We are a service company that picks cherry tomatoes under contract, and we build and repair our own field equipment. Pickers are hard to find for the early shifts. We need a battery-powered greenhouse harvesting robot that drives along the heating pipes between two rows, finds ripe fruit on either side, picks it one by one and fills a standard crate. Split or unripe fruit picked by mistake must stay out of the crate. One person must be able to drive the robot over the concrete path to the next aisle, lift a full crate straight out and change the battery. Our own technicians must be able to reach the drives and cables for repair.

The air is humid, and leaves, twine and juice get everywhere.

| Need | Target or limit |
|---|---|
| Built per year | 30 |
| Pipe rail | two 51 mm pipes, 550 mm between middles, crown 100 to 150 mm high, up to 60 °C; ends slope down to the floor |
| Fruit | 20 to 32 mm; parts from its stalk at up to 10 N |
| Load in the hand | 0.1 kg |
| Where fruit hangs | 750 to 1,350 mm above the floor, up to 700 mm either side of the aisle's middle |
| Crate | 365 x 520 x 225 mm, carrying 15 kg |
| Speed on the pipes | at least 0.25 m/s |
| Work on one charge | 8 h |
| Size on the pipes, arm stowed | 1,900 long, 1,050 wide, 2,050 mm high |
| Empty mass | 80 kg at most |
| Air temperature | up to 35 °C |
| Safety | emergency stop; finger gaps at moving parts to ISO 13854 (25 mm) |

## Design

**Pipes and path on the same axles**

The cart lives on two surfaces. A lowering undercarriage would need another drive, so I put pipe rollers and path wheels on the same axles. The rollers are 100 mm across and the axles lie 130 mm high, so on a 150 mm crown the tyres hang 70 mm over the floor. Flanges of 154 mm reach 27 mm below the crown, past the pipe's widest line, and guide it with 2.5 mm of play. On the path the cart stands on its 260 mm rear wheels and two castors. The 250 mm front wheels hang 5 mm clear, so it can turn, and they carry it over gutters.

I budget 62 kg empty, two thirds of it on the front rollers. The driven rear rollers then carry 62 x 9.81 / 3 = 203 N. At a friction of 0.15 on a damp pipe they hold 30 N, against an estimated 7 N to roll. Grip is the limit: each 12 N m gearmotor could push 12 / 0.05 = 240 N. At 60 rpm the rollers give 0.31 m/s. The front rollers are phenolic laminate, which keeps its shape on warm pipes, and idle on sealed 6804 bearings. The rear ones are aluminium, because a key drives them.

**Getting to the fruit**

One belt lift carries arm, camera and trays. A screw is the alternative, but at 0.3 m/s a 16 mm screw of 10 mm lead turns at 1,800 rpm, and over 1.3 m between simple end bearings it whips at about 1,000. The 15 mm toothed belt runs inside the lift profile. The lifted group weighs about 6 kg, so it needs 59 N to hold; the 200 W servo with its 7:1 gear gives 220 N at the belt and has a brake. Two blocks 300 mm apart on a size 15 rail take the tilting load.

For the arm I compare a six-axis layout with one whose shoulder and elbow turn about vertical axes. About 1.75 kg of arm with its middle 0.4 m out, plus the fruit, makes 1.75 x 9.81 x 0.4 + 0.9 = 7.8 N m. With horizontal joints the shoulder motor would hold that all day and need a brake. With vertical ones the crossed-roller bearings hold it. The motors accelerate it and resist a sideways pull at the stalk: 10 N x 0.83 m = 8.3 N m at the shoulder and 5.1 at the elbow, within their peaks of 17 and 9. The shoulder's 8 N m on about 0.4 kg m² reaches 120 deg/s in 0.1 s. The elbow's 4.5 N m on about 0.08 kg m² reaches 180 deg/s in 0.06 s.

Two links of 325 mm fold over each other. They are 30 x 20 x 2.5 box tube, which sees under 10 MPa from the arm's weight and has room for the cables. The wrist yaws in two 6705 bearings, so its servo gives only torque. The pitch servo holds about 0.4 N m of hand and fruit, and is rated at 1. A stalk that pulls 10 N upward at 182 mm asks 1.8 N m for a moment, within its peak of 3. The same servo pans the camera and tips the trays.

**Taking one fruit**

A cutter must find each stalk among leaves, and a suction cup needs a pump and a seal on wet skin. I use two small belts that draw the fruit in and pull it off. They stand 29 mm apart at the tips and close at 14° a side to a throat of 14 mm. A 32 mm fruit first meets the rounded tips at acos(22 / 23.5) = 21°, so it is drawn in from a friction of 0.38.

Each finger pivots between throat and spring. On wet skin with a friction of 0.4, a grip of 12 N would pull the smallest fruit with only 9.6 N, and a stalk can hold 10. So the spring is 26 mm long when free, and grips 20 mm fruit with 14 N and 32 mm fruit with 18 N. The smallest fruit then gets a pull of 2 x 0.4 x 14 = 11.2 N when wet, and 2 x 0.6 x 14 = 17 N at a friction of 0.6. For that each belt motor needs (8.4 + 1.4) N x 6.75 mm = 66 N mm, including the drag on the PTFE shoe, and is rated at 70. The largest fruit can take it to 85, over the rating, but only for a moment and within its peak of 220.

**From hand to crate**

The crate sits behind the column. Swinging every fruit round to it wastes time, so two trays ride on the carriage. The far one takes good fruit. A 28 mm crank tips it by 27°, from 9° nose down to 18° nose up, and the fruit runs down a chute. The near tray keeps culls and empties into a bucket at the row's end. The chute's sheet stays 27 mm from the tipped tray, and a soft silicone lip bridges the gap. The chute's end folds back by hand, so the crate lifts straight out.

**Making thirty a year**

Thirty a year suits processes without moulds or dies. The one exception is the lift profile: its section holds both guide rail and belt, and needs its own extrusion die. The frame is slotted 6063 profile, sawn and bracketed, with M6 nuts that slide to where they are needed. Flat parts are laser-cut 5052 with few folds. Bearing housings, link ends and hubs are turned or milled 6061. The drive axles are stainless. Covers, wrist and fingers are PA12 printed from powder, which allows hoods, pockets and cable slots in one piece; the wrist's bearing seats are machined afterwards. Drives, guide, wheels, battery and all electronics but two circuit boards are bought.

**Power, heat and cables**

The 25.6 V, 40 Ah pack holds 1,024 Wh, or 128 W over eight hours. Computer, camera, router, lamps, fan and safety circuit take nearly 60 W, which leaves about 70 W for the drives. The control box hangs under the crate, sealed except for a fan inlet and an outlet, both filtered. At 12 m³/h the air carries 4 W/K and the walls about 1 W/K, so 52 W warms it by about 10 K.

A hose hangs in a U from the carriage to a box on the post. The arm's cable passes through both hollow shafts. The stop button opens two contactors in series; the drives lose power and the brakes of wheels and lift close. Shoulder and elbow need no brake, as they cannot fall.

**Building and repairing it**

The frame comes first, with its post and its nuts, then control box, wheels and castors. Lift drive, lift profile and belt follow. The carriage is built on the guide blocks: near side plate, shoulder, camera, far side plate. The arm's upper half is built on the bench and set on the lower link. Trays, chute, battery and console come last. With the belt unclamped and the spine bar off, the lift drive slides out forward. The battery plug pulls out by hand.

**Check against the brief**

Three changes asked for below, for the pipe ends, the finger gaps and the seals, are still missing from the model. All must be in it before it is released.

- Thirty a year: met; only the lift profile needs a die of its own.
- Pipe rail: gauge and both crown heights are met, and 60 °C harms neither laminate, acetal nor aluminium. Climbing the sloping ends is missed: on damp pipes the rear rollers have only 30 - 7 = 23 N to spare, and with both axles on the slope that takes the empty cart's 608 N up no more than 1 in 26. The control box reaches down to the crown and the drive plates 10 mm below it, so neither would pass a bend at that height. For the slope the front rollers must be driven too, by covered chains from the rear ones, as motors of their own would meet the lift's foot plate: 0.15 x 608 - 7 = 84 N takes the cart up 1 in 8. Where the chains run has to be worked out, as drive plate and roller stand only 5 mm apart. That adds mass, and the steepest pipe end has to be measured. Unless its bend lies on the floor, box and drive plates must go higher.
- Fruit height: met. The belts reach 662 to 1,562 mm on the high rail, and 612 to 1,512 mm on the low one.
- Sideways reach: met, 650 + 182 = 832 mm to fruit in the throat.
- Fruit size and pull: to be tested. On wet skin with a friction of 0.4 the smallest fruit still gets 11.2 N, but bruising is unknown, and a grip of 14 to 18 N may bruise more than a softer one. The largest is drawn in only from 0.38, so close to 0.4 that the tips may have to stand wider.
- Hand load of 0.1 kg and crate load of 15 kg: met by the sums above and by the side rails under the crate. Its 16.5 kg puts 81 N on each, at most 81 x 0.68 / 4 = 14 N m or 4 MPa, where 6063-T6 takes about 170.
- Speed: met, 0.31 m/s.
- Eight hours: to be tested; it depends on the drives averaging 70 W.
- Size: met. About 1,690 long from elbow to console, 926 wide with the castors swung out, 1,843 mm high.
- Mass: to be weighed. The budget is 62 kg, but the pieces add up to an estimated 71, which leaves 80 - 71 = 9 kg for the changes asked for here.
- 35 °C: to be tested; the box should reach about 45 °C.
- Emergency stop: provided, response to be tested.
- One person: met for crate and battery, 15 + 1.5 = 16.5 kg lifted straight out and 10 kg by its handle. Driving over path and gutters is to be tested.
- Sorting: to be tested; culls have their own tray, but how surely the camera tells them isn't shown.
- Damp, juice and leaves: not shown. Most bearings are sealed and the box is filtered, but drives, camera, lamps, sensors and picker board need a stated seal or coating, then a wet trial.
- Repair: met. The wheel drives come off outward once their wheels and rollers are off, and the control box opens from above with the crate out.
- Finger gaps: met at the chute, missed at the lift, which is unguarded, at the tray cranks, and at the arm: its links pass 8 mm apart, the wrist only 1 mm over the lower link, and that link 3 mm over the tray rims. Nobody may reach in while it runs. The lower link must rise by 23 mm, the upper link and wrist by 23 + 24 = 47, and the camera by 47 + 25 - 12 = 60, as its lamps hang only 12 mm over the folded hand; the lift must stop 100 mm lower at the top, or the raised side plates strike its head. The cranks need covers, and the carriage needs safety edges above and below that open the contactors. The belts then still reach from 662 + 47 = 709 mm on the high rail to 1,512 + 47 - 100 = 1,459 mm on the low one. To be worked out are the shoulder end, whose boss grows to 25 mm and would be broken open by the recesses for its screws, a taller elbow plate with its cover and cables, crank covers that let the links through, and the safety edges' wires to the relay. Fruit also drops 47 mm further onto the tray. All this adds mass, and the lift's stopping distance has to be tested.

Two weak spots remain. With the wrist yawed beyond 135° and the hand more than about 50° nose down, a finger pushes the pitch servo's lead into a tighter bend than I want; before release the controller must bar that corner, or the lead be rerouted. And the picking rate is not yet known, and has to be timed in a crop.

design.py (build123d, millimetres) builds the pieces and their assembly, and ends with product, the parts list, where each made piece names the folder of its shop programs. Its other words: bodies: what moves as one, the first standing still; joins: how the copies of a body hold; joints: a tree, each at 0 in the pose drawn; stops: copies that meet at the end of a range; loops: pins that close a linkage; couples: gears, screws, belts and cables; rolls: how it runs on the floor; springs: their two ends; cables: drawn only; order: each copy with the way it comes from, and how far; show: about six seconds of the product at work; along: threaded on before the wire is fixed; carries: the load of its use; yearly: how many are made in a year; spec: the ratings, loads, sizes and flows of such a product; drives: what moves each axis; tools: tool points with their payload. Part 1 of 5:

FILE: design.py
"""Greenhouse tomato harvesting robot: a battery cart with a belt lift, a folding arm, a belt picker, a panning camera and two tipping trays.

x runs to the rear from the front axle, y to the far side, z up from the floor.
"""

import math
from collections import defaultdict, namedtuple
from contextlib import contextmanager
from functools import cache

from build123d import *


X, Y, Z = Vector(1, 0, 0), Vector(0, 1, 0), Vector(0, 0, 1)
SIDES = {-1: "near", 1: "far"}
PITCH = {1.6: 0.35, 3: 0.5, 4: 0.7, 5: 0.8, 6: 1, 8: 1.25}  # ISO coarse threads
CLEAR = {1.6: 1.8, 3: 3.4, 4: 4.5, 5: 5.5, 6: 6.6, 8: 9}  # ISO 273 medium holes
LEAD_IN = 0.5
PLASTIC_PRESS = 0.07
K_FACTOR = 0.38

# ---- Slotted profiles, 40 and 30 series, slot 8
Series = namedtuple("Series", "cell cavity shoulder floor core corner")
SERIES_40 = Series(40, 10, 11.3, 6, 6.8, 6.8)
SERIES_30 = Series(30, 8, 9.5, 5, 5, 4)
SLOT, SLOT_LIP, PROFILE_WALL = 8.2, 2.5, 1.6
NUT_DEPTHS = (-1, -7)
BAR = SERIES_40.cell
PLATE = 3  # joint plates and carriage sides
BRACKET_LEG = 4
BRACKETS = {"Corner bracket": (38, 28, 20), "Small bracket": (28, 20, 15)}  # leg, width, hole from the corner

# ---- Frame
DECK = 235
RAIL_Y = 220
RAIL_Z, LOW_Z = DECK - BAR / 2, DECK - 1.5 * BAR
UNDERSIDE = DECK - 2 * BAR
FRAME_Y = RAIL_Y + BAR / 2
NOSE, TAIL = -275, 765
FRONT_X, REAR_X = NOSE + BAR / 2, TAIL - BAR / 2
FRONT_BAR = 792
END_CAP = 4
LOW_RAIL = (-72, 146)
LOW_BAR_X = LOW_RAIL[1] + BAR / 2
BATTERY_BEARERS = (135, 215)
CRATE_BARS = (272, 671)
RETAINER = 170
RETAINER_Y = -235
AXLE_PLATE_SCREWS = (-59, -21, 17)
STOP_X, STOP_Z = -179, 168
STOP_HOLE = 22.3  # IEC 60947-5-1 panel hole
STOP_PLATE_SCREWS = (STOP_X - 14, STOP_X + 14)
END_PLATE_SCREW, END_PLATE_TOP_SCREWS = LOW_RAIL[1] - 12, (162, 182)
RAIL_CORNER = 14  # from a side rail's middle to the plates' second row of screws, which is tapped through both walls of its hollow corner
SENSOR_Y = 70
SENSOR_SHEET = 2
SENSOR_SCREWS = (112, 137)

# ---- Wheels; along an axle, sizes count from the cart's middle
TRACK = 375
FRONT_D, FRONT_W, FRONT_RIM = 250, 40, 216
REAR_D, REAR_W, REAR_RIM = 260, 70, 164
WHEELBASE = 680
AXLE_Z = REAR_D / 2  # both axles: the front wheels hang 5 over a flat floor, so the cart turns on its castors, and carry it over gutters
SPOKES, TREAD_BLOCKS = 5, 30
AXLE_D = 20
AXLE_FIT = 0.01  # k6 in the drive bearings, ground
# The rail is two 51 mm heating pipes at 550 gauge, on stands; their ends slope down to the floor, where a bend joins them.
# With their crown 150 high, tyres and castors hang 70 over the floor, and on a low rail of 100 still 20
ROLLER_D, ROLLER_FLANGE, FLANGE_BEVEL = 100, 154, 3  # the flanges reach the pipes' widest line and guide within 2.5; the tyres have 4.5
ROLLER_FROM, FLANGE_FROM, FLANGE_TO = 250, 303, 310
ROLLER_BORE, ROLLER_SPIGOT, ROLLER_SCREWS, FLANGE_SEAT = 29, 42, 56, 3
ROLLER_PRESS, SLEEVE_D, COLLAR_L = 0.03, 23.5, 10.5  # each front roller runs on two 6804 bearings; its sleeve and two collars touch only their inner rings
ROLLER_WEB, FRONT_CUP, DRIVE_CUP = 13, (38, 84), (32, 90)  # the rollers are hollow between hub and rim
FRONT_HUB_FROM = 312
DISC_T, DISC_SCREWS = 1.5, 120
AXLE_END = TRACK + 0.2  # the front wheels and rollers keep this end play
AXLE_BLOCK, AXLE_BLOCK_SCREWS = (70, BAR, 43), (-24, 24)
DRIVE_PLATE = 5
DRIVE_PLATE_SCREWS = (468, 545, 622, 699, REAR_X)
MOTOR_FACE = 178
MOTOR_PILOT, MOTOR_CIRCLE, MOTOR_FLANGE = 50, 70, 8  # 60 mm servo flange
HOUSING_D, HOUSING_PILOT, HOUSING_FLANGE = 82, 56, 17
DRIVE_BEARINGS = (182, 228)
HUB_FLANGE, HUB_PILOT, HUB_CIRCLE = 114, 76, 100
HUB_FACE, HUB_END, HUB_WEB, RIM_T = 352, 362, 10, 3
HUB_WINDOW, HUB_WINDOW_CIRCLE = 12, 56
Key = namedtuple("Key", "width depth start end shaft")  # DIN 6885 A
HUB_KEY, MOTOR_KEY = Key(6, 3.5, 256, 356, AXLE_D), Key(5, 3, 149, 177, 15)
WASHER_T = 3
CASTOR_Y, CASTOR_D, CASTOR_TRAIL, CASTOR_PLATE = 385, 100, 28, 8  # the castors swivel right round, 6 clear of the pipes
CASTOR_HOLES = [(x, y) for x in (-33, 33) for y in (-22, 22)]
CASTOR_PLATE_Y, CASTOR_PLATE_SCREWS = (-112, 35), (-100, -45)  # outward from the swivel
BEARINGS = {"6004": (20, 42, 12), "6204": (20, 47, 14), "6705": (25, 32, 4), "6804": (20, 32, 7), "683": (3, 7, 3)}  # ISO 15, all with two rubber seals (2RS)

# ---- Column and lift
COLUMN = 60
COLUMN_X = -8  # where lift profile and post meet
LIFT_X, POST_X = COLUMN_X - COLUMN / 2, COLUMN_X + COLUMN / 2
POST_SLOTS = (-SERIES_30.cell / 2, SERIES_30.cell / 2)
POST_BEARER = COLUMN_X + COLUMN + BAR / 2
POST_TOP, POST_CAP = 1072, 12
PROFILE_FOOT = 225
PROFILE_TOP = 1700
FOOT_PLATE = 8
FOOT_SCREWS = [(LIFT_X + x, -17) for x in (-15, 15)]
SPINE_SCREWS = (-135, -90)
LOW_BAR_SCREWS = (-25, 25)
SPLICES, SPLICE_H = (318, 1012), 112
SPLICE_SCREWS, SPLICE_TAPS, SPLICE_TAP_X = (-44, 44), (-25, 25), COLUMN_X - 4
CHANNEL_X = LIFT_X - 13  # floor of the lift profile's front channel
PORTS = [(0, -21.5), (21.5, -6)]
GUIDE_Y, GUIDE_PITCH, GUIDE_HOLES = -9, 60, 22  # size 15 profile rail
GUIDE_H, BLOCK_H, BLOCK_L, BLOCK_HOLES = 12.5, 24, 56, 26
BLOCKS = (650, 950)
LIFT_RANGE = (-300, 640)  # from buffer to buffer; the working stroke of 900 lies between the limit switches
GUIDE_OVERRUN = 12  # rail left beyond the blocks when the carriage meets a buffer
GUIDE_FOOT, GUIDE_TOP = BLOCKS[0] - BLOCK_L / 2 + LIFT_RANGE[0] - GUIDE_OVERRUN, BLOCKS[1] + BLOCK_L / 2 + LIFT_RANGE[1] + GUIDE_OVERRUN
GUIDE_SCREWS = [(GUIDE_FOOT + GUIDE_TOP) / 2 + (k - (GUIDE_HOLES - 1) / 2) * GUIDE_PITCH for k in range(GUIDE_HOLES)]
BUFFER_D, BUFFER_H, BUFFER_STUD = 20, 15, 10
STOP_BLOCK, STOP_BLOCK_SCREWS = (40, 20, 40), (0, -13)  # along the lift, across, out of the channel
PROFILE_LINES, PROFILE_LINE = (-13, 2), (2, 0.8)  # grooves along the near side: place, width and depth
BELT_Y, BELT_W, BELT_T, BELT_PITCH, PULLEY_TEETH = 17.5, 15, 1.7, 5, 24  # HTD 5M
PULLEY_D, PULLEY_FLANGE, PULLEY_Z = 37, 42, 190
PULLEY_ROOM, PULLEY_ROOM_DEPTH, BELT_ROOM, BELT_ROOM_DEPTH, PILOT_DEPTH = 48, 33, 42, 23, 3.5  # 5.5 round the pulley lets the belt, 3.8 high, pass over its teeth
DRAIN = 36  # open under the pulley: for water, for threading the belt and for the set screw's key
DRAIN_SCREWS, DRAIN_SLOTS, DRAIN_SLOT = [(LIFT_X, y) for y in (-7, 35)], (-12, 0, 12), (5, 28)  # a slotted cover keeps fingers from the pulley
TOP_PLATE, IDLER_HOUSING, IDLER_SHAFT = 8, 60, 10
IDLER_Z = PROFILE_TOP + TOP_PLATE + 27
IDLER_GAP, JACKS = (6, 29), (-1, 36)
SWITCH_X, SWITCHES, SWITCH_HOLES = LIFT_X + 3.5, (352, 1638), (-8, 8)
ROUTER_Z, ROUTER_H = POST_TOP + POST_CAP + 2, 110
ROUTER_SCREWS = [(y, ROUTER_Z + ROUTER_H + 8) for y in (-21, 21)]
COLUMN_BOX_X, COLUMN_BOX_Z, COLUMN_BOX_T = (16, 56), (690, 740), 30  # the far tray passes it with 25 to spare
SIGNAL_SOCKET, POWER_SOCKET, SUPPLY_SOCKET = 12, 17, 23  # M12 to IEC 61076-2-101; M17 and M23 power connectors
SOCKET_H, SOCKET_FLOOR, HOSE_FITTING, HOSE_Y = 8, 3, (20, 16), 41
SUPPLY_CABLE = 9  # 8 x 1 mm2
TIE_X, TIE_Z, TIE_W, TIE_T, TIE_TAIL = COLUMN_X + 6, 523, 3.6, 1.1, 36

# ---- Carriage
CARRIAGE_W, CARRIAGE_T = 66, 10
CARRIAGE_BACK = CHANNEL_X - BLOCK_H
CARRIAGE_FRONT, CARRIAGE_X = CARRIAGE_BACK - CARRIAGE_T, CARRIAGE_BACK - CARRIAGE_T / 2
CARRIAGE_FOOT, CARRIAGE_TOP = 612, 1000
SIDE_Y = CARRIAGE_W / 2 + PLATE
SIDE_SCREWS = (622, 680, 800, 900, 985)
CLAMP_Z, CLAMP_Y, JAW_H = 850, 4.5, 90
CLAMPS, CLAMP_H, CLAMP_SCREWS, CLAMP_PILOT = (-23, 23), 44, (-15, 15), 7.5  # one clamp for each end of the belt; the head of its middle screw pilots the carriage plate
CLAMP_PARTING = CARRIAGE_BACK + 12
JUNCTION_FOOT, JUNCTION_T, JUNCTION_W, JUNCTION_Z = 5, 30, 56, (646, 698)
JUNCTION_SCREWS = [(y, JUNCTION_Z[1] + 9) for y in (-20, 20)]
GAP_STRIP_X, GAP_STRIP_Z, GAP_STRIP = (-68, -44), (632, 1012), 2
GAP_STRIP_SCREWS = [*((x, z) for x in (-63, -49) for z in (946, 975, 1006)), *((-56, z) for z in (638, 705, 730))]
PLATFORM_TOP, PLATFORM_T, PLATFORM_NOSE = 776, 12, -238
PLATFORM_SCREWS, FRONT_PLATE_SCREWS = (-218, -135, -98), (-12, 12)
CABLE_WELL_X = -112
BOOM_TOP, BOOM_H, BOOM_TIP, BOOM_PLATE = 1012, 32, -289, 8
BOOM_SCREWS = (-280, -253)

# ---- Bus servo, 46.5 x 28.5 x 34
SERVO_L, SERVO_W, SERVO_H, SERVO_NOSE = 46.5, 28.5, 34, 11.25
HORN_D, HORN_H, HORN_CIRCLE = 21, 3, 14
SERVO_HOLES = [(x, y) for x in (6, -30) for y in (-10, 10)]
LEAD_SLOT, PLUG_WINDOW = 5, (12, 7)  # for its lead of 3, and for the bus plug of 10 x 4

# ---- Arm
SHOULDER_X, LINK = -175, 325
ELBOW_X = SHOULDER_X - LINK
TUBE_W, TUBE_H, TUBE_WALL, TUBE_FROM = 30, 20, 2.5, 40
TUBE_CORNER, TUBE_GROOVE = 1.5, (3, 1)
TONGUE, TONGUE_PLAY, CABLE_WAY = 38, 0.5, 6
TONGUE_SCREWS = [(x, y) for x in (10, 30) for y in (-8, 8)]
TUBE_WINDOW = 65
LOWER_Z, UPPER_Z = 800, 828  # the links' middles
Joint = namedtuple("Joint", "bore outside width split inner outer spigot case length")  # crossed-roller bearing and its actuator
SHOULDER = Joint(20, 70, 12, 42, (28, 6, 30), (57, 6, 0), 44, 64, 62)
ELBOW = Joint(10, 52, 8, 27, (20, 4, 45), (42, 6, 0), 30, 52, 60)
HOLLOW = 7
DOWEL, DOWEL_GRIP = 3, 6  # clocks each link end to its actuator
SHOULDER_BOSS = LOWER_Z - TUBE_H / 2 - PLATFORM_TOP - SHOULDER.width
ELBOW_BOSS, ELBOW_PLATE = 1, 6
ELBOW_SEAT = LOWER_Z + TUBE_H / 2 + ELBOW_BOSS + ELBOW.width
ELBOW_BACK = ELBOW_SEAT + ELBOW_PLATE + ELBOW.length
LINK_END_D, LINK_END_GRIP = 44, 12
COVER_WALL = 2.5
COVER_SCREWS = [(18, 864), (18, 877)]
PAN_SCREWS = (-17, 17)
# z, front and rear from the elbow axis, width, corner radius
ELBOW_COVER = [(812, -61, 84, 72, 9), (838, -60, 84, 72, 9), (861, -57, 84, 70, 9), (876, -54, 71, 66, 9), (890, -50, 56, 61, 9), (904, -45, 42, 55, 9), (909, -42, 36, 50, 9), (911, -39, 32, 45, 8)]
ELBOW_PAN = [(781, -44, 50, 54, 8), (784, -48, 53, 60, 10), (810, -50, 54, 62, 10)]
PICKER_BOARD_X, PICKER_BOARD_W, PICKER_BOARD_HOLES, BOARD_T, SPACER = (-36, 46), 46, [(x, y) for x in (-16, 16) for y in (-16, 16)], 1.6, 4
PICKER_PLUGS = {"arm": (31, 9), "elbow": (41.5, 12), "wrist": (31, -14), "hand": (41.5, -11)}
WRIST_FLOOR, WRIST_WALL, WRIST_R, WRIST_W = 813, 3, 20, 46
WRIST_FLOOR_SCREWS = [(x, y) for x in (-33, -10) for y in (-18.8, 18.8)]
YAW_Z = WRIST_FLOOR + WRIST_WALL + SERVO_H + HORN_H
YAW_BEARINGS = (YAW_Z - 2.5, YAW_Z + 6)
PITCH_Z = 888
BLOCK_W, EAR_Y = 41, (21, 29)
YAW_LOOP = [(72, -45), (79, -38), (79, -12), (67, 0)]  # corners of the pitch servo's lead: x and z from the pitch axis

# ---- Hand, measured from the pitch axis
# x, half width, bottom, top, corner radius
HAND = [(26, 29, -24, 26, 7), (0, 29.5, -24, 28, 8), (-25, 34, -24, 28, 8), (-48, 38, -24, 27.5, 8), (-68, 38, -23, 24.5, 8), (-88, 37.5, -21, 14, 7), (-110, 36.5, -19, 3, 6)]
HAND_WALL, HAND_SEAM_X, HAND_SEAM = 2, -22, (1, 0.5)  # the seam ahead of the wrist: width and depth
# For fruit of 20 to 32: the belts stand 29 apart at the tips and close at 14 degrees a side to a parallel throat, so they draw fruit in from a friction of 0.4.
# They stop with the fruit in the throat, and run backward to put it on the tray
DRIVE_AT, IDLER_AT, FINGER_PIVOT = (-53, 25), (-223, 22), (-93, 24.5)
THROAT, THROAT_X = 14, (-193, -172)
SHOE_X, SHOE_BACK, SHOE_SCREWS = (-214, -167), 25, [(-203, 19), (-175, 19)]
FINGER_UNDER, FINGER_TOP = -8, -3.5
PICK_ROLLER, PICK_BELT_T, PICK_BELT_W = 12, 1.5, 8
SHOE_H, BELT_LIP, BELT_PLAY = 12, 1, 0.4  # the belt runs between the shoe's lips and the rollers' flanges, and stands 0.5 proud of them
PICK_BELT_Z = FINGER_UNDER - (SHOE_H + PICK_BELT_W) / 2
FINGER_SPINE = -17
ROLLER_BRACKET_Z, ROLLER_BRACKET_SCREWS = PICK_BELT_Z - 1.5, (-27, -15)  # from the drive roller's axis
PIN_L, PIN_HEAD, PIN_PRESS, PIN_PLAY = 7, (4.5, 1), 0.02, 0.02  # the roller's pin is tight in its bracket, and slides into the bearing
FINGER_SWING = 7
TOWER = (16.4, 14.4, 14)
SPRING_Z, SPRING_D, SPRING_WIRE, SPRING_COILS, SPRING_FREE, RIB = 4, 12, 1.2, 5, 26, 3  # in the throat, 14 N on fruit of 20 and 18 N on fruit of 32
SPRING_FITTED = DRIVE_AT[1] - TOWER[1] / 2 - RIB / 2
FRUIT_SENSOR_AT, FRUIT_SENSOR_SCREW = (-67, 0, -3), 8
HAND_SOCKET_AT, HAND_SOCKET_SEAT = (-33, 15), (33, 38)  # M8, IEC 61076-2-104

# ---- Camera unit
PAN_X, CAMERA_Z, LAMP_X, CAMERA_SHEET = -300, 945, 71, 2
PAN_Z = BOOM_TOP - BOOM_PLATE - SERVO_H - HORN_H
CAMERA, LAMP, CAMERA_BACK = (90, 25, 25), (42, 25, 33), 13
CAMERA_SCREWS, LAMP_SCREWS = (-22.5, 22.5), (-12, 12)  # 45 apart, as on depth cameras of this size
USB_WINDOW = (16, 10)  # passes the moulding of a USB-C plug, 12.35 x 6.5

# ---- Trays, measured from their pivot with the floor level; chute
SHEET = 1.5
TRAY_PIVOT, TRAY_SLOPE, TRAY_FLOOR = (CARRIAGE_X, 738), 9, 18
TRAY_X, TRAY_Y, TRAY_WALL, TRAY_OUTLET = (-180, 62), (52, 175), 33, 72
TRAY_SCREWS, TRAY_LUG = (-96, -42, 14), (-90, -24)
PIVOT_WASHER, JACK_WASHER = (6.4, 12, 1.6), (4.3, 9, 0.8)  # ISO 7089
CARRIER_W, CARRIER_BOSS, CARRIER_Y, CARRIER_ROWS = 39.4, 3.2, SIDE_Y + PIVOT_WASHER[2] + 20, 5
LINK_Y = SIDE_Y + SERVO_H + HORN_H + PLATE
CRANK_AT, CRANK, CRANK_ANGLE, CRANK_SWING = (-143, 630), 28, 230, 105
CHUTE_AT, CHUTE_SLOPE, CHUTE_L, CHUTE_Y, CHUTE_WALL = (-12, 612), 17, 428, (50, 136), 25
CHUTE_FROM = 32  # the sheet begins 25 or more from the passing tray, tipped or not (ISO 13854); a soft lip bridges the gap
LIP_X, LIP_Y, LIP_T = (4, 48), (CHUTE_Y[0] + 3, CHUTE_Y[1] - 3), 3
LIP_SCREWS = [((CHUTE_FROM + LIP_X[1]) / 2, y) for y in (LIP_Y[0] + 8, LIP_Y[1] - 8)]
CHUTE_BRACKET, CHUTE_SCREWS, CHUTE_SCREW_Y, CHUTE_BRACKET_Z = 2, (62, 186), 68, 560
FLAP_HINGE, FLAP_TAIL, FLAP_EAR, FLAP_PLAY = (256, 17), 22, 7, 0.3  # along the chute and over its underside
FLAP_SWING = 182.8  # folded back, it lies on the chute's walls

# ---- On and under the deck
BATTERY_X, BATTERY_Y, BATTERY_H = (94, 249), (-204, 96), 233
BOOT_X, BOOT_Y = BATTERY_X[1] - 35, (BATTERY_Y[0] + 60, BATTERY_Y[1] - 60)
HANDLE_AT, HANDLE_SPAN = (150, sum(BATTERY_Y) / 2), 134
STRAP_Y, STRAP_W, STRAP_T = -75, 25, 1.5
CONNECTOR, CONNECTOR_NOSE, CONNECTOR_POLES, CONNECTOR_HOLES = (37, 16, 48), 15, 16, 19  # two-pole battery connector of the 50 A size
CONNECTOR_Y, CONNECTOR_Z, PLUG_PLATE_SCREWS = 135, 285, (-17, 17)
CRATE_X, CRATE = sum(CRATE_BARS) / 2, (365, 520, 225)
SLOT_STRIP = (320, 16, 1)
LAPTOP_KNEE, LAPTOP_SLOPE, LAPTOP_L, LAPTOP_W, LAPTOP_SCREWS = 790, 9, 342, 310, (-120, 0, 120)
TABLET_W, TABLET_H, TABLET_LEAN, TABLET_FOOT = 290, 205, 53, 185
PAD_X, PAD_Y, PAD_W, PAD_T = (20, 320), 110, 25, 2  # hook and loop under the console
LAPTOP_WINDOW = ((205, 320), (-90, 90))  # under the keyboard
SWITCH_BOX_AT, SWITCH_BOX, SWITCH_BOX_WALL = (178, 184), (96, 64, 62), 3  # beside the tablet
SWITCH_BOX_SCREWS = [(x, y) for x in (-42, 42) for y in (-26, 26)]
BREAKER_X, BREAKER_DEPTH, BREAKER_POLES, RESET_X, RESET_DEPTH = -18, 40, 24, 26, 24
SWITCH_GLANDS = {"battery": BREAKER_X - BREAKER_POLES / 2, "plus": BREAKER_X + BREAKER_POLES / 2, "reset": RESET_X}
BOX_X, BOX_Y, BOX_FLOOR, BOX_FLANGE = (470, 630), 190, 80, 18
BOX_TOP = DECK - BAR
BOX_RIM, GASKET_W, GASKET_T, GASKET_ROOM = 2, 8, 3, 2  # the lid comes down on its standoffs, and squeezes the foam by a third
BOX_MID = sum(BOX_X) / 2
BOX_HANGERS = (BOX_MID - 55, BOX_MID + 55)
LID_SCREWS = [(x, y) for x in (BOX_X[0] - 11, BOX_X[1] + 11) for y in (-186, -62, 62, 186)]
LID_FLANGE = 12
GLAND_Z = 170
# One gland for each cable: y and thread
FRONT_GLANDS = {"minus": (-110, 12), "supply": (-82, 16), "data": (-54, 12), "stop": (-30, 12), "near sensor": (-6, 12), "far sensor": (18, 12),
                "lift": (46, 16), "low switch": (74, 12), "high switch": (98, 12), "router": (122, 12), "network": (146, 12)}
REAR_GLANDS = {"reset": (-146, 12), "plus": (-100, 12), "near": (-70, 16), "far": (70, 16)}
# A fan blows filtered air in at one end of the front wall; it crosses all units, and leaves over the computer's fins at the other.
# 12 m3/h through both mats keep the box's 52 W within 10 K of the greenhouse
VENTS, VENT_Z, VENT_D = {"inlet": -152, "outlet": 140}, 120, 56
FAN, FAN_T, FAN_SCREWS, FILTER_T = 60, 15, [(x, y) for x in (-25, 25) for y in (-25, 25)], 7
Unit = namedtuple("Unit", "rows size sockets")  # y in the box, size, and the sockets from the front
UNITS = {
    "Computer": Unit([135], (110, 100, 48), ("far sensor", "near sensor", "network", "data", "supply", "relay", "bus")),
    "Motor driver": Unit([68, 41, 14], (100, 24, 62), ("low switch", "high switch", "motor", "supply", "bus in", "bus out")),
    "Safety relay": Unit([-13], (100, 22.5, 66), ("reset", "stop", "first coil", "second coil", "supply", "computer")),
    "Contactor": Unit([-46, -85], (100, 36, 45), ("front pole", "coil", "rear pole")),
    "Fuse block": Unit([-122], (100, 30, 40), ("switched", "minus", "arm", "lift", "far", "near", "plus", "control")),
}
UNIT_SCREWS, UNIT_SOCKET_ROW, SOCKET_IN, SOCKET_DEPTH = (-40, 40), 96, 11, 4
POWER_BOARD, POWER_BOARD_AT, STANDOFF = (110, 44), (BOX_MID + 15, -163), 8
POWER_BOARD_HOLES = [(x, y) for x in (-50, 50) for y in (-17, 17)]
POWER_PLUGS = {"control": (-28, -15), "arm": (28, -16), "hose": (24, 15), "computer": (-38, 16), "router": (-27, 16), "relay": (-17.5, 16), "fan": (-10, -16)}


# ---------------------------------------------------------------- Modelling aids
Drilling = namedtuple("Drilling", "at along d depth thread", defaults=(0,))
Bend = namedtuple("Bend", "start end angle")  # the flange lies to the right of the line


def frame(point, axis=Z, along=None):
    """A place whose z runs along axis and whose x runs along along."""
    return Location(Plane(origin=point, z_dir=axis, x_dir=along))


def polar(radius, angle):
    return radius * math.cos(math.radians(angle)), radius * math.sin(math.radians(angle))


def bolt_circle(d, count, start=0):
    return [polar(d / 2, start + k * 360 / count) for k in range(count)]


def block(x, y, z, mode=Mode.ADD):
    """A box between two values on each axis."""
    with Locations((min(x), min(y), min(z))):
        Box(*(abs(b - a) for a, b in (x, y, z)), align=Align.MIN, mode=mode)


def half(size, middle=0):
    return middle - size / 2, middle + size / 2


def rod(d, z, at=(0, 0), mode=Mode.ADD, plane=Plane.XY):
    """A cylinder between two heights over a plane."""
    with Locations(Location(plane) * Pos(*at, sum(z) / 2)):
        Cylinder(d / 2, abs(z[1] - z[0]), mode=mode)


def outline(corners, radius=0):
    """A polygon; a corner's third number is its own radius."""
    with BuildSketch(mode=Mode.PRIVATE) as shape:
        Polygon(*(c[:2] for c in corners), align=None)
        for corner in corners:
            if r := corner[2] if len(corner) > 2 else radius:
                fillet(shape.vertices().sort_by_distance((*corner[:2], 0))[0], r)
    return shape.sketch


def rectangle(x, y, radius=0):
    return outline([(x[0], y[0]), (x[1], y[0]), (x[1], y[1]), (x[0], y[1])], radius)


def raised(sketch, z, mode=Mode.ADD, plane=Plane.XY):
    """Extrudes a sketch between two heights over a plane."""
    extrude(Location(plane) * Pos(0, 0, z[0]) * sketch, amount=z[1] - z[0], dir=plane.z_dir, mode=mode)


def holes(d, places):
    """Round holes in the open sketch."""
    with Locations(*places):
        Circle(d / 2, mode=Mode.SUBTRACT)


def turned(corners, mode=Mode.ADD):
    """Revolves (r, z) corners about z."""
    revolve(Location(Plane.XZ) * outline(corners), Axis.Z, mode=mode)


def recess(diameters, z):
    """Cuts a ring away about z, between two diameters and two heights."""
    revolve(Location(Plane.XZ) * rectangle([d / 2 for d in diameters], z), Axis.Z, mode=Mode.SUBTRACT)


def stepped(start, steps, inside=False):
    """The (r, z) line of a shaft or bore of (diameter, end) steps, with a lead-in on each outer corner."""
    line, way = [], 1 if inside else -1
    for k, (d, end) in enumerate(steps):
        r, eased = d / 2, d / 2 + way * LEAD_IN
        proud = [not 0 <= j < len(steps) or way * (steps[j][0] - d) > 2 * LEAD_IN for j in (k - 1, k + 1)]
        blend = 2 * LEAD_IN * (k > 0 and abs(steps[k - 1][0] - d) < LEAD_IN)
        line += [(eased, start), (r, start + LEAD_IN)] if proud[0] else [(r, start + blend)]
        line += [(r, end - LEAD_IN), (eased, end)] if proud[1] else [(r, end)]
        start = end
    return line


def shaft(outside, inside=None):
    turned(outside + (inside[::-1] if inside else [(0, outside[-1][1]), (0, outside[0][1])]))


def tapped(at, along, size, depth):
    """A tapped hole, drilled three pitches deeper than its thread."""
    return Drilling(Vector(at), along, round(size - PITCH[size], 1), depth + 3 * PITCH[size], (size, depth))


def through(at, along, d, depth):
    return Drilling(Vector(at), along, d, depth)


def drill(drillings):
    """Cuts drilled holes, with the drill's point and the thread at its major diameter."""
    tools = []
    for at, along, d, depth, thread in drillings:
        mouth = [(thread[0] / 2, 0), (thread[0] / 2, thread[1]), (d / 2, thread[1])] if thread else [(d / 2, 0)]
        corners = [(0, 0), *mouth, (d / 2, depth), (0, depth + 0.3 * d)]
        tools.append(frame(at, along) * Solid.revolve(Face(Wire.make_polygon([(r, 0, z) for r, z in corners])), 360, Axis.Z))
    add(tools, mode=Mode.SUBTRACT)


def pierce(d, depth, places, along):
    """Flat-bottomed holes, as in printed and bought pieces."""
    add([frame(p, along) * Solid.make_cylinder(d / 2, depth) for p in places], mode=Mode.SUBTRACT)


def sink(drillings):
    """The tapped holes of a bought piece."""
    add([frame(h.at, h.along) * Solid.make_cylinder(h.thread[0] / 2, h.thread[1]) for h in drillings], mode=Mode.SUBTRACT)


def allowance(t, angle=90):
    """The flat length of a bend whose inside radius is the thickness."""
    return math.radians(abs(angle)) * (1 + K_FACTOR) * t


def setback(t, angle=90):
    """From a bend's outer corner to its line in the flat."""
    return 2 * t * math.tan(math.radians(abs(angle) / 2)) - allowance(t, angle) / 2


def fold(flat, t, bends=()):
    """Thickens a flat pattern and folds it; each bend starts on the base or on an earlier flange."""
    zones = []
    for start, end, angle in bends:
        start, end = Vector(start), Vector(end)
        across = (end - start).normalized().cross(Z) * allowance(t, angle)
        zones.append((start - across / 2, end - across / 2, across))
    strips = [Face(Wire.make_polygon([a, b, b + across, a + across])) for a, b, across in zones]
    panels = (flat - strips if strips else flat).faces()
    places, solids = defaultdict(Location), []
    for (a, b, across), bend in zip(zones, bends):
        root, flange = (min(range(len(panels)), key=lambda k: panels[k].distance_to((a + b) / 2 + across * f)) for f in (-0.1, 1.1))
        hinge = Axis(a + Z * (2 * t if bend.angle > 0 else -t), (a - b) * math.copysign(1, bend.angle))
        solids.append(places[root] * Solid.revolve(Face(Wire.make_polygon([a, b, b + Z * t, a + Z * t])), abs(bend.angle), hinge))
        places[flange] = places[root] * Pos(hinge.position) * Location((0, 0, 0), hinge.direction, abs(bend.angle)) * Pos(-hinge.position - across)
    add(solids + [places[k] * Solid.extrude(panel, Z * t) for k, panel in enumerate(panels)])


SIDEWAYS = Plane.XZ  # sketch (x, z), heights along -y
LENGTHWAYS = Plane.YZ  # sketch (y, z), heights along x


# ---------------------------------------------------------------- Frame
def cells(series, nx, ny):
    return [((i - (nx - 1) / 2) * series.cell, (j - (ny - 1) / 2) * series.cell) for i in range(nx) for j in range(ny)]


@cache
def slotted_section(series, nx=1, ny=1):
    edge, under = series.cell / 2, series.cell / 2 - SLOT_LIP
    root = series.cavity - series.shoulder + series.floor
    flank = [(series.floor, root), (series.shoulder, series.cavity)]
    slot = [*flank, (under, series.cavity), (under, SLOT / 2), (edge + 1, SLOT / 2)]
    void = [*flank, (series.shoulder, edge - 2), (edge + 0.1, edge - 2)]
    middles = cells(series, nx, ny)
    with BuildSketch(mode=Mode.PRIVATE) as section:
        RectangleRounded(nx * series.cell, ny * series.cell, 2)
        for x, y in middles:
            for angle in (0, 90, 180, 270):
                dx, dy = polar(series.cell, angle)
                side = void if (round(x + dx), round(y + dy)) in middles else slot
                add(Pos(x, y) * Rot(0, 0, angle) * outline(side + [(u, -v) for u, v in reversed(side)]), mode=Mode.SUBTRACT)
        if nx > 1 and ny > 1:
            Rectangle(15, 15, mode=Mode.SUBTRACT)
        with GridLocations(*(n * series.cell - 2 * PROFILE_WALL - series.corner for n in (nx, ny)), 2, 2):
            RectangleRounded(series.corner, series.corner, 0.5, mode=Mode.SUBTRACT)
        holes(series.core, middles)
    return section.sketch


CORNER_SCREWS = {
    "Axle plate": [(x, RAIL_Z + RAIL_CORNER) for x in AXLE_PLATE_SCREWS],
    "End plate": [(x, RAIL_Z - RAIL_CORNER) for x in END_PLATE_TOP_SCREWS],
    "Drive plate": [(x, RAIL_Z + RAIL_CORNER) for x in DRIVE_PLATE_SCREWS[:-1]],
    "Stop plate": [(x, RAIL_Z + RAIL_CORNER) for x in STOP_PLATE_SCREWS],
}


def corner_taps(s):
    """In the side rail on side s; only the near one has a stop plate."""
    return [tapped((s * BAR / 2, z - RAIL_Z, x - NOSE), -X * s, 4, 14) for piece, screws in CORNER_SCREWS.items() for x, z in screws if s < 0 or piece != "Stop plate"]


# Sawn lengths: series, cells each way, length, holes
DECK_BAR = 2 * FRAME_Y
PROFILES = {
    "Side rail": (SERIES_40, 1, 1, TAIL - NOSE, corner_taps(-1)),
    "Far side rail": (SERIES_40, 1, 1, TAIL - NOSE, corner_taps(1)),
    "Lower rail": (SERIES_40, 1, 1, LOW_RAIL[1] - LOW_RAIL[0], []),
    "Cross member": (SERIES_40, 1, 1, 2 * RAIL_Y - BAR, []),
    "Front bar": (SERIES_40, 1, 1, FRONT_BAR, []),
    "Spine": (SERIES_40, 1, 1, LIFT_X - COLUMN / 2 - NOSE - BAR - 1, []),
    "Deck bar": (SERIES_40, 1, 1, DECK_BAR, [tapped((0, 0, 0), Z, 8, 20), tapped((0, 0, DECK_BAR), -Z, 8, 20)]),
    "Battery retainer": (SERIES_30, 1, 3, RETAINER, [tapped((0, -SERIES_30.cell, RETAINER), -Z, 6, 16)]),
    "Post": (SERIES_30, 2, 2, POST_TOP - UNDERSIDE, [*(tapped((x, y, 0), Z, 6, 20) for x, y in cells(SERIES_30, 2, 2)), through((TIE_X - POST_X, -COLUMN / 2, TIE_Z - UNDERSIDE), Y, 6, COLUMN)]),
}


def sawn_profile(name):
    series, nx, ny, length, ends = PROFILES[name]
    with BuildPart() as profile:
        extrude(slotted_section(series, nx, ny), amount=length)
        for hole in ends:
            (sink if hole.thread else drill)([hole])
    return profile.part


def make_side_rail():
    return sawn_profile("Side rail")


def make_far_side_rail():
    return sawn_profile("Far side rail")


def make_lower_rail():
    return sawn_profile("Lower rail")


def make_cross_member():
    return sawn_profile("Cross member")


def make_front_bar():
    return sawn_profile("Front bar")


def make_spine():
    return sawn_profile("Spine")


def make_deck_bar():
    return sawn_profile("Deck bar")


def make_battery_retainer():
    return sawn_profile("Battery retainer")


def make_post():
    return sawn_profile("Post")


def make_bracket(leg, width, hole):
    """Die-cast corner bracket with two gussets."""
    with BuildPart() as bracket:
        raised(outline([(0, 0), (leg, 0), (leg, BRACKET_LEG), (BRACKET_LEG, leg), (0, leg)]), half(width), plane=SIDEWAYS)
        block((BRACKET_LEG, leg), half(width - 6), (BRACKET_LEG, leg), Mode.SUBTRACT)
        pierce(CLEAR[6], BRACKET_LEG, [(hole, 0, 0)], Z)
        pierce(CLEAR[6], BRACKET_LEG, [(0, 0, hole)], X)
    return bracket.part


def make_t_nut():  # its spring ball, which keeps it in place in an upright slot, is left off
    """Slides along x under the slot's lips; the profile's face is z = 0."""
    top, bottom = NUT_DEPTHS
    side = [(3.9, top), (3.9, -SLOT_LIP), (7, -SLOT_LIP), (7, bottom + 2), (5, bottom)]
    with BuildPart() as nut:
        raised(outline(side + [(-y, z) for y, z in reversed(side)]), half(16), plane=LENGTHWAYS)
        rod(6, (bottom, top), mode=Mode.SUBTRACT)
    return nut.part


def make_slot_strip():
    """Rubber in the side rail's slot, on which the crate doesn't slide."""
    length, width, proud = SLOT_STRIP
    with BuildPart() as strip:
        block(half(length), half(width), (0, proud))
        block(half(length), half(SLOT + PLASTIC_PRESS), (-SLOT_LIP, 0))
        block(half(length), half(SLOT + 1.5), (-SLOT_LIP - 1.5, -SLOT_LIP))
    return strip.part


def make_end_cap(series, count, thickness):  # its pegs are ribbed, and drawn plain
    with BuildPart() as cap:
        raised(rectangle(half(count * series.cell), half(count * series.cell), 2), (0, thickness))
        chamfer(cap.faces().sort_by(Axis.Z)[-1].edges(), 1)
        for at in cells(series, count, count):
            rod(series.core + PLASTIC_PRESS, (-8, 0), at)
    return cap.part


def plate(flat, t, drillings=(), bends=()):
    with BuildPart() as sheet:
        fold(flat, t, bends)
        if drillings:
            drill(drillings)
    return sheet.part


def joint_plate_flat(x, z, screws, corner_screws=()):
    with BuildSketch() as flat:
        add(rectangle(x, z, 3))
        holes(CLEAR[6], screws)
        if corner_screws:
            holes(CLEAR[4], corner_screws)
    return flat.sketch


AXLE_PLATE_HOLES = [(x, z) for x in AXLE_PLATE_SCREWS for z in (LOW_Z, RAIL_Z)]


def axle_plate_flat():
    return joint_plate_flat((LOW_RAIL[0], 34), (UNDERSIDE + 3, DECK), AXLE_PLATE_HOLES, CORNER_SCREWS["Axle plate"])


def make_axle_plate():
    return plate(axle_plate_flat(), PLATE)


def end_plate_flat():
    with BuildSketch() as flat:
        add(joint_plate_flat((END_PLATE_SCREW - 11, LOW_BAR_X + BAR / 2 + 4), (UNDERSIDE, DECK - BAR + 13), [(END_PLATE_SCREW, LOW_Z)], CORNER_SCREWS["End plate"]))
        holes(CLEAR[8], [(LOW_BAR_X, LOW_Z)])
    return flat.sketch


def make_end_plate():
    return plate(end_plate_flat(), PLATE)


def stop_plate_flat():
    with BuildSketch() as flat:
        add(joint_plate_flat(half(52, STOP_X), (STOP_Z - 20, DECK), [(x, RAIL_Z) for x in STOP_PLATE_SCREWS], CORNER_SCREWS["Stop plate"]))
        holes(STOP_HOLE, [(STOP_X, STOP_Z)])
    return flat.sketch


def make_stop_plate():
    return plate(stop_plate_flat(), PLATE)


def make_stop_switch():
    with BuildPart() as switch:
        turned([(0, -42), (10, -42), (10, -14), (11, -14), (11, 0), (17, 0), (17, 14), (15, 17), (15, 32), (0, 32)])
    return switch.part


def make_stop_knob():
    with BuildPart() as knob:
        turned([(0, 32), (12, 32), (12, 37), (20, 39), (20, 48, 3), (12, 51), (0, 52)])
    return knob.part


def make_ring(bore, outside, height):
    """Washers, spacers and ring nuts."""
    with BuildPart() as ring:
        rod(outside, (0, height))
        rod(bore, (0, height), mode=Mode.SUBTRACT)
    return ring.part


SENSOR_GUARD = 100
SENSOR_BENDS = [Bend((-15, SENSOR_GUARD + setback(SENSOR_SHEET)), (15, SENSOR_GUARD + setback(SENSOR_SHEET)), -90)]


def sensor_bracket_flat():
    """Hangs on the front bar; its foot, with a window, guards the rail sensor."""
    with BuildSketch() as flat:
        add(joint_plate_flat(half(30), (SENSOR_GUARD - 34, LOW_Z + 15), [(0, LOW_Z)]))
        holes(CLEAR[3], [(0, z) for z in SENSOR_SCREWS])
        holes(12, [(0, SENSOR_GUARD - 14)])
    return flat.sketch


def make_sensor_bracket():
    return plate(sensor_bracket_flat(), SENSOR_SHEET, bends=SENSOR_BENDS)


RAIL_SENSOR_TAPS = [tapped((0, 0, z), X, 3, 7) for z in SENSOR_SCREWS]


def make_rail_sensor():
    with BuildPart() as sensor:
        raised(rectangle((0, 28), half(16), 2), (SENSOR_SCREWS[0] - 6, SENSOR_SCREWS[1] + 6))
        sink(RAIL_SENSOR_TAPS)
    return sensor.part


# ---------------------------------------------------------------- Wheels: z runs outward along the axle
def make_bearing_ring(size, outer):
    bore, outside, width = BEARINGS[size]
    split = bore + 0.32 * (outside - bore)
    return make_ring(split + 0.6, outside, width) if outer else make_ring(bore, split, width)


AXLE_BLOCK_BORE = UNDERSIDE - AXLE_Z
AXLE_BLOCK_HOLES = [through((x, AXLE_BLOCK_BORE, -BAR / 2), -Y, CLEAR[6], AXLE_BLOCK[2]) for x in AXLE_BLOCK_SCREWS]
AXLE_BLOCK_TAP = [tapped((0, AXLE_BLOCK_BORE - AXLE_BLOCK[2], -BAR / 2), Y, 6, 12)]


def make_axle_block():
    with BuildPart() as holder:
        block(half(AXLE_BLOCK[0]), (AXLE_BLOCK_BORE - AXLE_BLOCK[2], AXLE_BLOCK_BORE), (-BAR, 0))
        turned([(0, -BAR), *stepped(-BAR, [(AXLE_D, 0)], True), (0, 0)], Mode.SUBTRACT)
        drill(AXLE_BLOCK_HOLES + AXLE_BLOCK_TAP)
    return holder.part


FRONT_AXLE_LINE = stepped(-AXLE_END, [(AXLE_D - 0.02, AXLE_END)])  # g6, ground: the blocks and the standing inner rings slide on
FRONT_AXLE_TAPS = [tapped((0, 0, s * AXLE_END), -Z * s, 8, 16) for s in SIDES]


def make_front_axle():
    with BuildPart() as axle:
        shaft(FRONT_AXLE_LINE)
        drill(FRONT_AXLE_TAPS)
    return axle.part


def sleeve_lines(start, end):
    return stepped(start, [(SLEEVE_D, end)]), stepped(start, [(AXLE_D + 0.1, end)], True)


RAIL_BEARING = BEARINGS["6804"]
RAIL_BEARINGS = (FRAME_Y + COLLAR_L, FRONT_HUB_FROM - COLLAR_L - RAIL_BEARING[2])
SLEEVE_FROM = RAIL_BEARINGS[0] + RAIL_BEARING[2]
ROLLER_SLEEVE_LINES, ROLLER_COLLAR_LINES = sleeve_lines(SLEEVE_FROM, RAIL_BEARINGS[1]), sleeve_lines(0, COLLAR_L)


def make_roller_sleeve():
    with BuildPart() as sleeve:
        shaft(*ROLLER_SLEEVE_LINES)
    return sleeve.part


def make_roller_collar():
    with BuildPart() as collar:
        shaft(*ROLLER_COLLAR_LINES)
    return collar.part


ROLLER_SEAT = RAIL_BEARING[1] - ROLLER_PRESS
FRONT_ROLLER_LINES = (stepped(RAIL_BEARINGS[0], [(ROLLER_D, FLANGE_FROM), (ROLLER_SPIGOT - 0.2, FRONT_HUB_FROM - 0.5)]),
                      stepped(RAIL_BEARINGS[0], [(ROLLER_SEAT, SLEEVE_FROM), (ROLLER_BORE, RAIL_BEARINGS[1]), (ROLLER_SEAT, FRONT_HUB_FROM - 0.5)], True))
FLANGE_SCREWS = bolt_circle(ROLLER_SCREWS, 3)
ROLLER_TAPS = [tapped((x, y, FLANGE_FROM), -Z, 4, ROLLER_WEB + 1.5) for x, y in FLANGE_SCREWS]
CUP_Z = (ROLLER_FROM, FLANGE_FROM - ROLLER_WEB)


def make_front_roller():
    with BuildPart() as roller:
        shaft(*FRONT_ROLLER_LINES)
        recess(FRONT_CUP, CUP_Z)
        drill(ROLLER_TAPS)
    return roller.part


FLANGE_RIM = [(ROLLER_FLANGE / 2 - FLANGE_BEVEL, FLANGE_FROM), (ROLLER_FLANGE / 2, FLANGE_FROM + FLANGE_BEVEL), (ROLLER_FLANGE / 2, FLANGE_TO - LEAD_IN), (ROLLER_FLANGE / 2 - LEAD_IN, FLANGE_TO)]
ROLLER_FLANGE_LINES = (FLANGE_RIM, stepped(FLANGE_FROM, [(ROLLER_SPIGOT, FLANGE_TO)], True))
FLANGE_HOLES = [through((x, y, FLANGE_TO), -Z, CLEAR[4], FLANGE_TO - FLANGE_FROM) for x, y in FLANGE_SCREWS]


def make_roller_flange():
    """On all four rollers; its bevel leads it onto the pipe."""
    with BuildPart() as flange:
        shaft(*ROLLER_FLANGE_LINES)
        pierce(8, FLANGE_TO - FLANGE_FROM, [(x, y, FLANGE_FROM + FLANGE_SEAT) for x, y in FLANGE_SCREWS], Z)
        drill(FLANGE_HOLES)
    return flange.part


FRONT_BEARINGS = (FRONT_HUB_FROM, TRACK - BEARINGS["6004"][2])
SPACER_FROM = FRONT_HUB_FROM + BEARINGS["6004"][2]
WHEEL_SPACER_LINES = (stepped(SPACER_FROM, [(26, FRONT_BEARINGS[1])]), stepped(SPACER_FROM, [(AXLE_D + 0.5, FRONT_BEARINGS[1])], True))


def make_wheel_spacer():
    with BuildPart() as spacer:
        shaft(*WHEEL_SPACER_LINES)
    return spacer.part


WHEEL_BACK = TRACK - FRONT_W
DISC_TAPS = [tapped((x, y, WHEEL_BACK), Z, 4, 10) for x, y in bolt_circle(DISC_SCREWS, SPOKES)]


def make_front_wheel():
    """Five twin-ribbed spokes between a long hub and the rim."""
    seat, rim = (BEARINGS["6004"][1] - PLASTIC_PRESS) / 2, FRONT_RIM / 2
    with BuildPart() as wheel:
        turned([(rim, WHEEL_BACK), (rim, TRACK), (rim - 5, TRACK), (rim - 11, TRACK - 12), (rim - 11, WHEEL_BACK)])
        rod(56, (FRONT_HUB_FROM, TRACK))
        for k in range(SPOKES):
            plane = Plane.XY.rotated((0, 0, k * 360 / SPOKES))
            raised(outline([(18, -18), (rim - 6, -14), (rim - 6, 14), (18, 18)]), (WHEEL_BACK, TRACK - 4), plane=plane)
            raised(outline([(36, -7, 3), (rim - 12, -5, 3), (rim - 12, 5, 3), (36, 7, 3)]), (WHEEL_BACK + 14, TRACK), Mode.SUBTRACT, plane)
        turned([(0, FRONT_HUB_FROM), (seat, FRONT_HUB_FROM), (seat, SPACER_FROM), (seat - 3, SPACER_FROM), (seat - 3, FRONT_BEARINGS[1]), (seat, FRONT_BEARINGS[1]), (seat, TRACK), (0, TRACK)], Mode.SUBTRACT)
        sink(DISC_TAPS)
    return wheel.part


def make_front_tyre():
    with BuildPart() as tyre:
        turned([(FRONT_RIM / 2, WHEEL_BACK), (FRONT_D / 2, WHEEL_BACK, 7), (FRONT_D / 2, TRACK, 7), (FRONT_RIM / 2, TRACK)])
    return tyre.part


def wheel_disc_flat():
    """Keeps leaves and twine out of the spokes."""
    with BuildSketch() as flat:
        Circle(FRONT_RIM / 2 - 2)
        holes(57, [(0, 0)])
        holes(CLEAR[4], bolt_circle(DISC_SCREWS, SPOKES))
    return flat.sketch


def make_wheel_disc():
    return plate(wheel_disc_flat(), DISC_T)


MOTOR_HOLES = bolt_circle(MOTOR_CIRCLE, 4, 45)


def drive_plate_flat():
    bar_top, bottom = DECK + BAR + 3, 70
    with BuildSketch() as flat:
        add(outline([(433, DECK), (436, 196), (479, bottom, 8), (735, bottom, 20), (TAIL, 105, 20), (TAIL, bar_top), (TAIL - BAR - 2, bar_top), (TAIL - BAR - 2, DECK)], 3))
        add(outline([(466, 180), (491, 96), (571, 96), (563, 180)], 8), mode=Mode.SUBTRACT)
        holes(CLEAR[6], [(x, RAIL_Z) for x in DRIVE_PLATE_SCREWS])
        holes(CLEAR[4], CORNER_SCREWS["Drive plate"])
        holes(CLEAR[8], [(REAR_X, DECK + BAR / 2)])
        holes(HOUSING_PILOT + 0.4, [(WHEELBASE, AXLE_Z)])
        holes(CLEAR[5], [(WHEELBASE + x, AXLE_Z + y) for x, y in MOTOR_HOLES])
    return flat.sketch

def make_drive_plate():
    return plate(drive_plate_flat(), DRIVE_PLATE)


BEARING_END = DRIVE_BEARINGS[1] + BEARINGS["6204"][2]
HOUSING_LINES = (
    stepped(MOTOR_FACE, [(HOUSING_D, FRAME_Y), (HOUSING_PILOT, FRAME_Y + DRIVE_PLATE)]),
    stepped(MOTOR_FACE, [(MOTOR_PILOT, DRIVE_BEARINGS[0]), (BEARINGS["6204"][1], BEARING_END), (40, FRAME_Y + DRIVE_PLATE)], True),
)
HOUSING_TAPS = [tapped((x, y, z), along, 5, 12) for x, y in MOTOR_HOLES for z, along in ((MOTOR_FACE, Z), (FRAME_Y, -Z))]
HOUSING_WAIST = ((HOUSING_PILOT, HOUSING_D), (MOTOR_FACE + HOUSING_FLANGE, FRAME_Y - HOUSING_FLANGE))


def make_bearing_housing():
    with BuildPart() as housing:
        shaft(*HOUSING_LINES)
        recess(*HOUSING_WAIST)
        drill(HOUSING_TAPS)
    return housing.part


BEARING_GAP = (DRIVE_BEARINGS[0] + BEARINGS["6204"][2], DRIVE_BEARINGS[1])
BEARING_SPACER_LINES = (stepped(BEARING_GAP[0], [(BEARINGS["6204"][1] - 0.2, BEARING_GAP[1])]), stepped(BEARING_GAP[0], [(41, BEARING_GAP[1])], True))


def make_bearing_spacer():
    with BuildPart() as spacer:
        shaft(*BEARING_SPACER_LINES)
    return spacer.part


def key_outline(key):
    with BuildSketch(mode=Mode.PRIVATE) as shape:
        with Locations((0, (key.start + key.end) / 2)):
            SlotOverall(key.end - key.start, key.width, rotation=90)
    return shape.sketch


def make_key(key):
    with BuildPart() as bar:
        raised(key_outline(key), (key.shaft / 2 - key.depth, key.shaft / 2 - key.depth + key.width), plane=LENGTHWAYS)
    return bar.part


def keyway_reach(key):
    return key.shaft / 2 - key.depth + key.width + 0.3


def keyway(key, z):
    block((0, keyway_reach(key)), half(key.width), z, Mode.SUBTRACT)


DRIVE_AXLE_LINE = stepped(MOTOR_KEY.start - 4, [
    (MOTOR_KEY.shaft - 0.02, DRIVE_BEARINGS[0] - 1), (AXLE_D + AXLE_FIT, DRIVE_BEARINGS[0] + BEARINGS["6204"][2]), (26, DRIVE_BEARINGS[1]),
    (AXLE_D + AXLE_FIT, BEARING_END - 1), (AXLE_D - 0.03, HUB_END - 0.5)])
DRIVE_AXLE_TAPS = [tapped((0, 0, HUB_END - 0.5), -Z, 8, 16)]


def make_drive_axle():
    with BuildPart() as axle:
        shaft(DRIVE_AXLE_LINE)
        drill(DRIVE_AXLE_TAPS)
        for key in (HUB_KEY, MOTOR_KEY):
            raised(key_outline(key), (key.shaft / 2 - key.depth, AXLE_D), Mode.SUBTRACT, LENGTHWAYS)
    return axle.part


DRIVE_ROLLER_LINES = (stepped(BEARING_END, [(28, ROLLER_FROM), (ROLLER_D, FLANGE_FROM), (ROLLER_SPIGOT - 0.2, FLANGE_TO)]), stepped(BEARING_END, [(AXLE_D, FLANGE_TO)], True))


def make_drive_roller():
    with BuildPart() as roller:
        shaft(*DRIVE_ROLLER_LINES)
        recess(DRIVE_CUP, CUP_Z)
        keyway(HUB_KEY, (BEARING_END, FLANGE_TO))
        drill(ROLLER_TAPS)
    return roller.part


HUB_LINES = (stepped(FLANGE_TO, [(40, HUB_FACE - HUB_WEB), (HUB_FLANGE, HUB_FACE), (HUB_PILOT - 0.2, HUB_END)]), stepped(FLANGE_TO, [(AXLE_D, HUB_END)], True))
HUB_TAPS = [tapped((x, y, HUB_FACE), -Z, 6, 12) for x, y in bolt_circle(HUB_CIRCLE, 6)]
HUB_WINDOWS = [through((x, y, HUB_END), -Z, HUB_WINDOW, HUB_END - HUB_FACE + HUB_WEB + 1) for x, y in bolt_circle(HUB_WINDOW_CIRCLE, 6, 30)]


def make_wheel_hub():
    with BuildPart() as hub:
        shaft(*HUB_LINES)
        keyway(HUB_KEY, (FLANGE_TO, HUB_END))
        drill(HUB_TAPS + HUB_WINDOWS)
    return hub.part


def make_rear_rim():
    rim, back, front = REAR_RIM / 2, TRACK - REAR_W + 4, TRACK - 4
    with BuildPart() as wheel:
        turned([(HUB_PILOT / 2, HUB_FACE), (rim - 14, HUB_FACE), (rim - 3, HUB_FACE - 10), (rim - 3, back), (rim, back), (rim, front), (rim - 4, front), (rim - 6, front - 9),
                (rim - 12, front - 10), (rim - 16, HUB_FACE + RIM_T), (HUB_PILOT / 2, HUB_FACE + RIM_T)])
        pierce(CLEAR[6], RIM_T, [(x, y, HUB_FACE) for x, y in bolt_circle(HUB_CIRCLE, 6)], Z)
    return wheel.part


def make_rear_tyre():
    """A block tread: a middle rib between two staggered rows of shoulder blocks."""
    rim, crown, back = REAR_RIM / 2, REAR_D / 2, TRACK - REAR_W
    middle = TRACK - REAR_W / 2
    with BuildPart() as tyre:
        turned([(rim, back + 4), (rim + 14, back, 20), (crown, back, 14), (crown, TRACK, 14), (rim + 14, TRACK, 20), (rim, TRACK - 4)])
        for z in (middle - 10, middle + 10):
            turned([(crown - 5, z - 2), (crown + 1, z - 2), (crown + 1, z + 2), (crown - 5, z + 2)], Mode.SUBTRACT)
        grooves = []
        for s in SIDES:
            groove = outline([(crown - 5, middle + s * 10), (crown + 1, middle + s * 10), (crown + 1, middle + s * 36), (crown - 17, middle + s * 36), (crown - 5, middle + s * 22)])
            cutter = Solid.extrude((Location(SIDEWAYS) * Pos(0, 0, -4) * groove).face(), -Y * 8)
            grooves += [Rot(0, 0, (k + s / 4) * 360 / TREAD_BLOCKS) * cutter for k in range(TREAD_BLOCKS)]
        add(grooves, mode=Mode.SUBTRACT)
    return tyre.part


def gearmotor_case(gear, motor, pilot):
    """A 60 mm flange at z = 0, with the gear, motor, brake and encoder behind it."""
    raised(rectangle(half(60), half(60), 4), (-MOTOR_FLANGE, 0))
    turned([(0, -MOTOR_FLANGE), (29.5, -MOTOR_FLANGE), (29.5, -gear), (0, -gear)])
    raised(outline([(x * a, y * b) for x, y, a, b in [(1, 1, 29, 14), (1, 1, 14, 29), (-1, 1, 14, 29), (-1, 1, 29, 14), (-1, -1, 29, 14), (-1, -1, 14, 29), (1, -1, 14, 29), (1, -1, 29, 14)]]), (-motor + 22, -gear))
    rod(54, (-motor, -motor + 22))
    rod(MOTOR_PILOT, (0, pilot))
    pierce(CLEAR[5], MOTOR_FLANGE, [(x, y, 0) for x, y in MOTOR_HOLES], -Z)


def make_wheel_motor():
    with BuildPart() as motor:
        gearmotor_case(70, 160, DRIVE_BEARINGS[0] - MOTOR_FACE - 0.1)
        block((26, 56), half(10), (-128, -124))  # the brake's release lever, reached from the rear, lets the cart be pushed
        rod(41, (0, 4), mode=Mode.SUBTRACT)
        rod(28.4, (-38, 0), mode=Mode.SUBTRACT)
        rod(32.4, (-38, -34), mode=Mode.SUBTRACT)
    return motor.part


def make_wheel_motor_output():
    with BuildPart() as sleeve:
        rod(28, (MOTOR_FACE - 37.8, MOTOR_FACE))
        rod(32, (MOTOR_FACE - 37.8, MOTOR_FACE - 34.2))
        rod(MOTOR_KEY.shaft, (MOTOR_FACE - 35, MOTOR_FACE), mode=Mode.SUBTRACT)
        keyway(MOTOR_KEY, (MOTOR_FACE - 35, MOTOR_FACE))
    return sleeve.part


CASTOR_TOP = UNDERSIDE - CASTOR_PLATE
CASTOR_PLATE_TAPS = [tapped((x, y, CASTOR_PLATE), -Z, 6, CASTOR_PLATE + 2) for x, y in CASTOR_HOLES]


def castor_plate_flat():
    return joint_plate_flat(half(92), CASTOR_PLATE_Y, [(0, y) for y in CASTOR_PLATE_SCREWS])


def make_castor_plate():
    return plate(castor_plate_flat(), CASTOR_PLATE, CASTOR_PLATE_TAPS)


def make_castor_top():
    with BuildPart() as top:
        raised(rectangle(half(86), half(64), 8), (CASTOR_TOP - 3, CASTOR_TOP))
        turned([(0, CASTOR_TOP - 3), (28, CASTOR_TOP - 3), (28, CASTOR_TOP - 11), (6, CASTOR_TOP - 11), (6, CASTOR_TOP - 20.4), (12, CASTOR_TOP - 20.4), (12, CASTOR_TOP - 23), (0, CASTOR_TOP - 23)])
        pierce(CLEAR[6], 3, [(x, y, CASTOR_TOP) for x, y in CASTOR_HOLES], -Z)
    return top.part


def make_castor_fork():
    race, axle = CASTOR_TOP - 11.1, (CASTOR_TRAIL, CASTOR_D / 2)
    with BuildPart() as fork:
        turned([(6.1, race), (31, race, 3), (31, race - 9.2), (6.1, race - 9.2)])
        for s in SIDES:
            raised(outline([(-22, race - 6), (22, race - 6), (axle[0] + 15, axle[1] - 13, 11), (axle[0] - 9, axle[1] - 13, 11)]), sorted((s * 18, s * 21)), plane=SIDEWAYS)
            rod(16, (s * 21, s * 26), axle, plane=SIDEWAYS)
        rod(12, half(42), axle, plane=SIDEWAYS)
    return fork.part


def make_castor_wheel():
    r = CASTOR_D / 2
    side = [(6.05, 17.8), (13, 17.8), (13, 7), (r - 14, 7), (r - 14, 15), (r, 15, 8)]
    with BuildPart() as wheel:
        turned(side + [(c[0], -c[1], *c[2:]) for c in reversed(side)])
    return wheel.part


# ---------------------------------------------------------------- Column: the lift profile's own x and y count from its middle
POST_CORES = [(POST_X + x, y) for x, y in cells(SERIES_30, 2, 2)]
DRAIN_Y = (COLUMN / 2 - PULLEY_ROOM_DEPTH, COLUMN / 2)
FOOT_PLATE_TAPS = [tapped((x, y, FOOT_PLATE), -Z, 3, FOOT_PLATE + 1) for x, y in DRAIN_SCREWS]
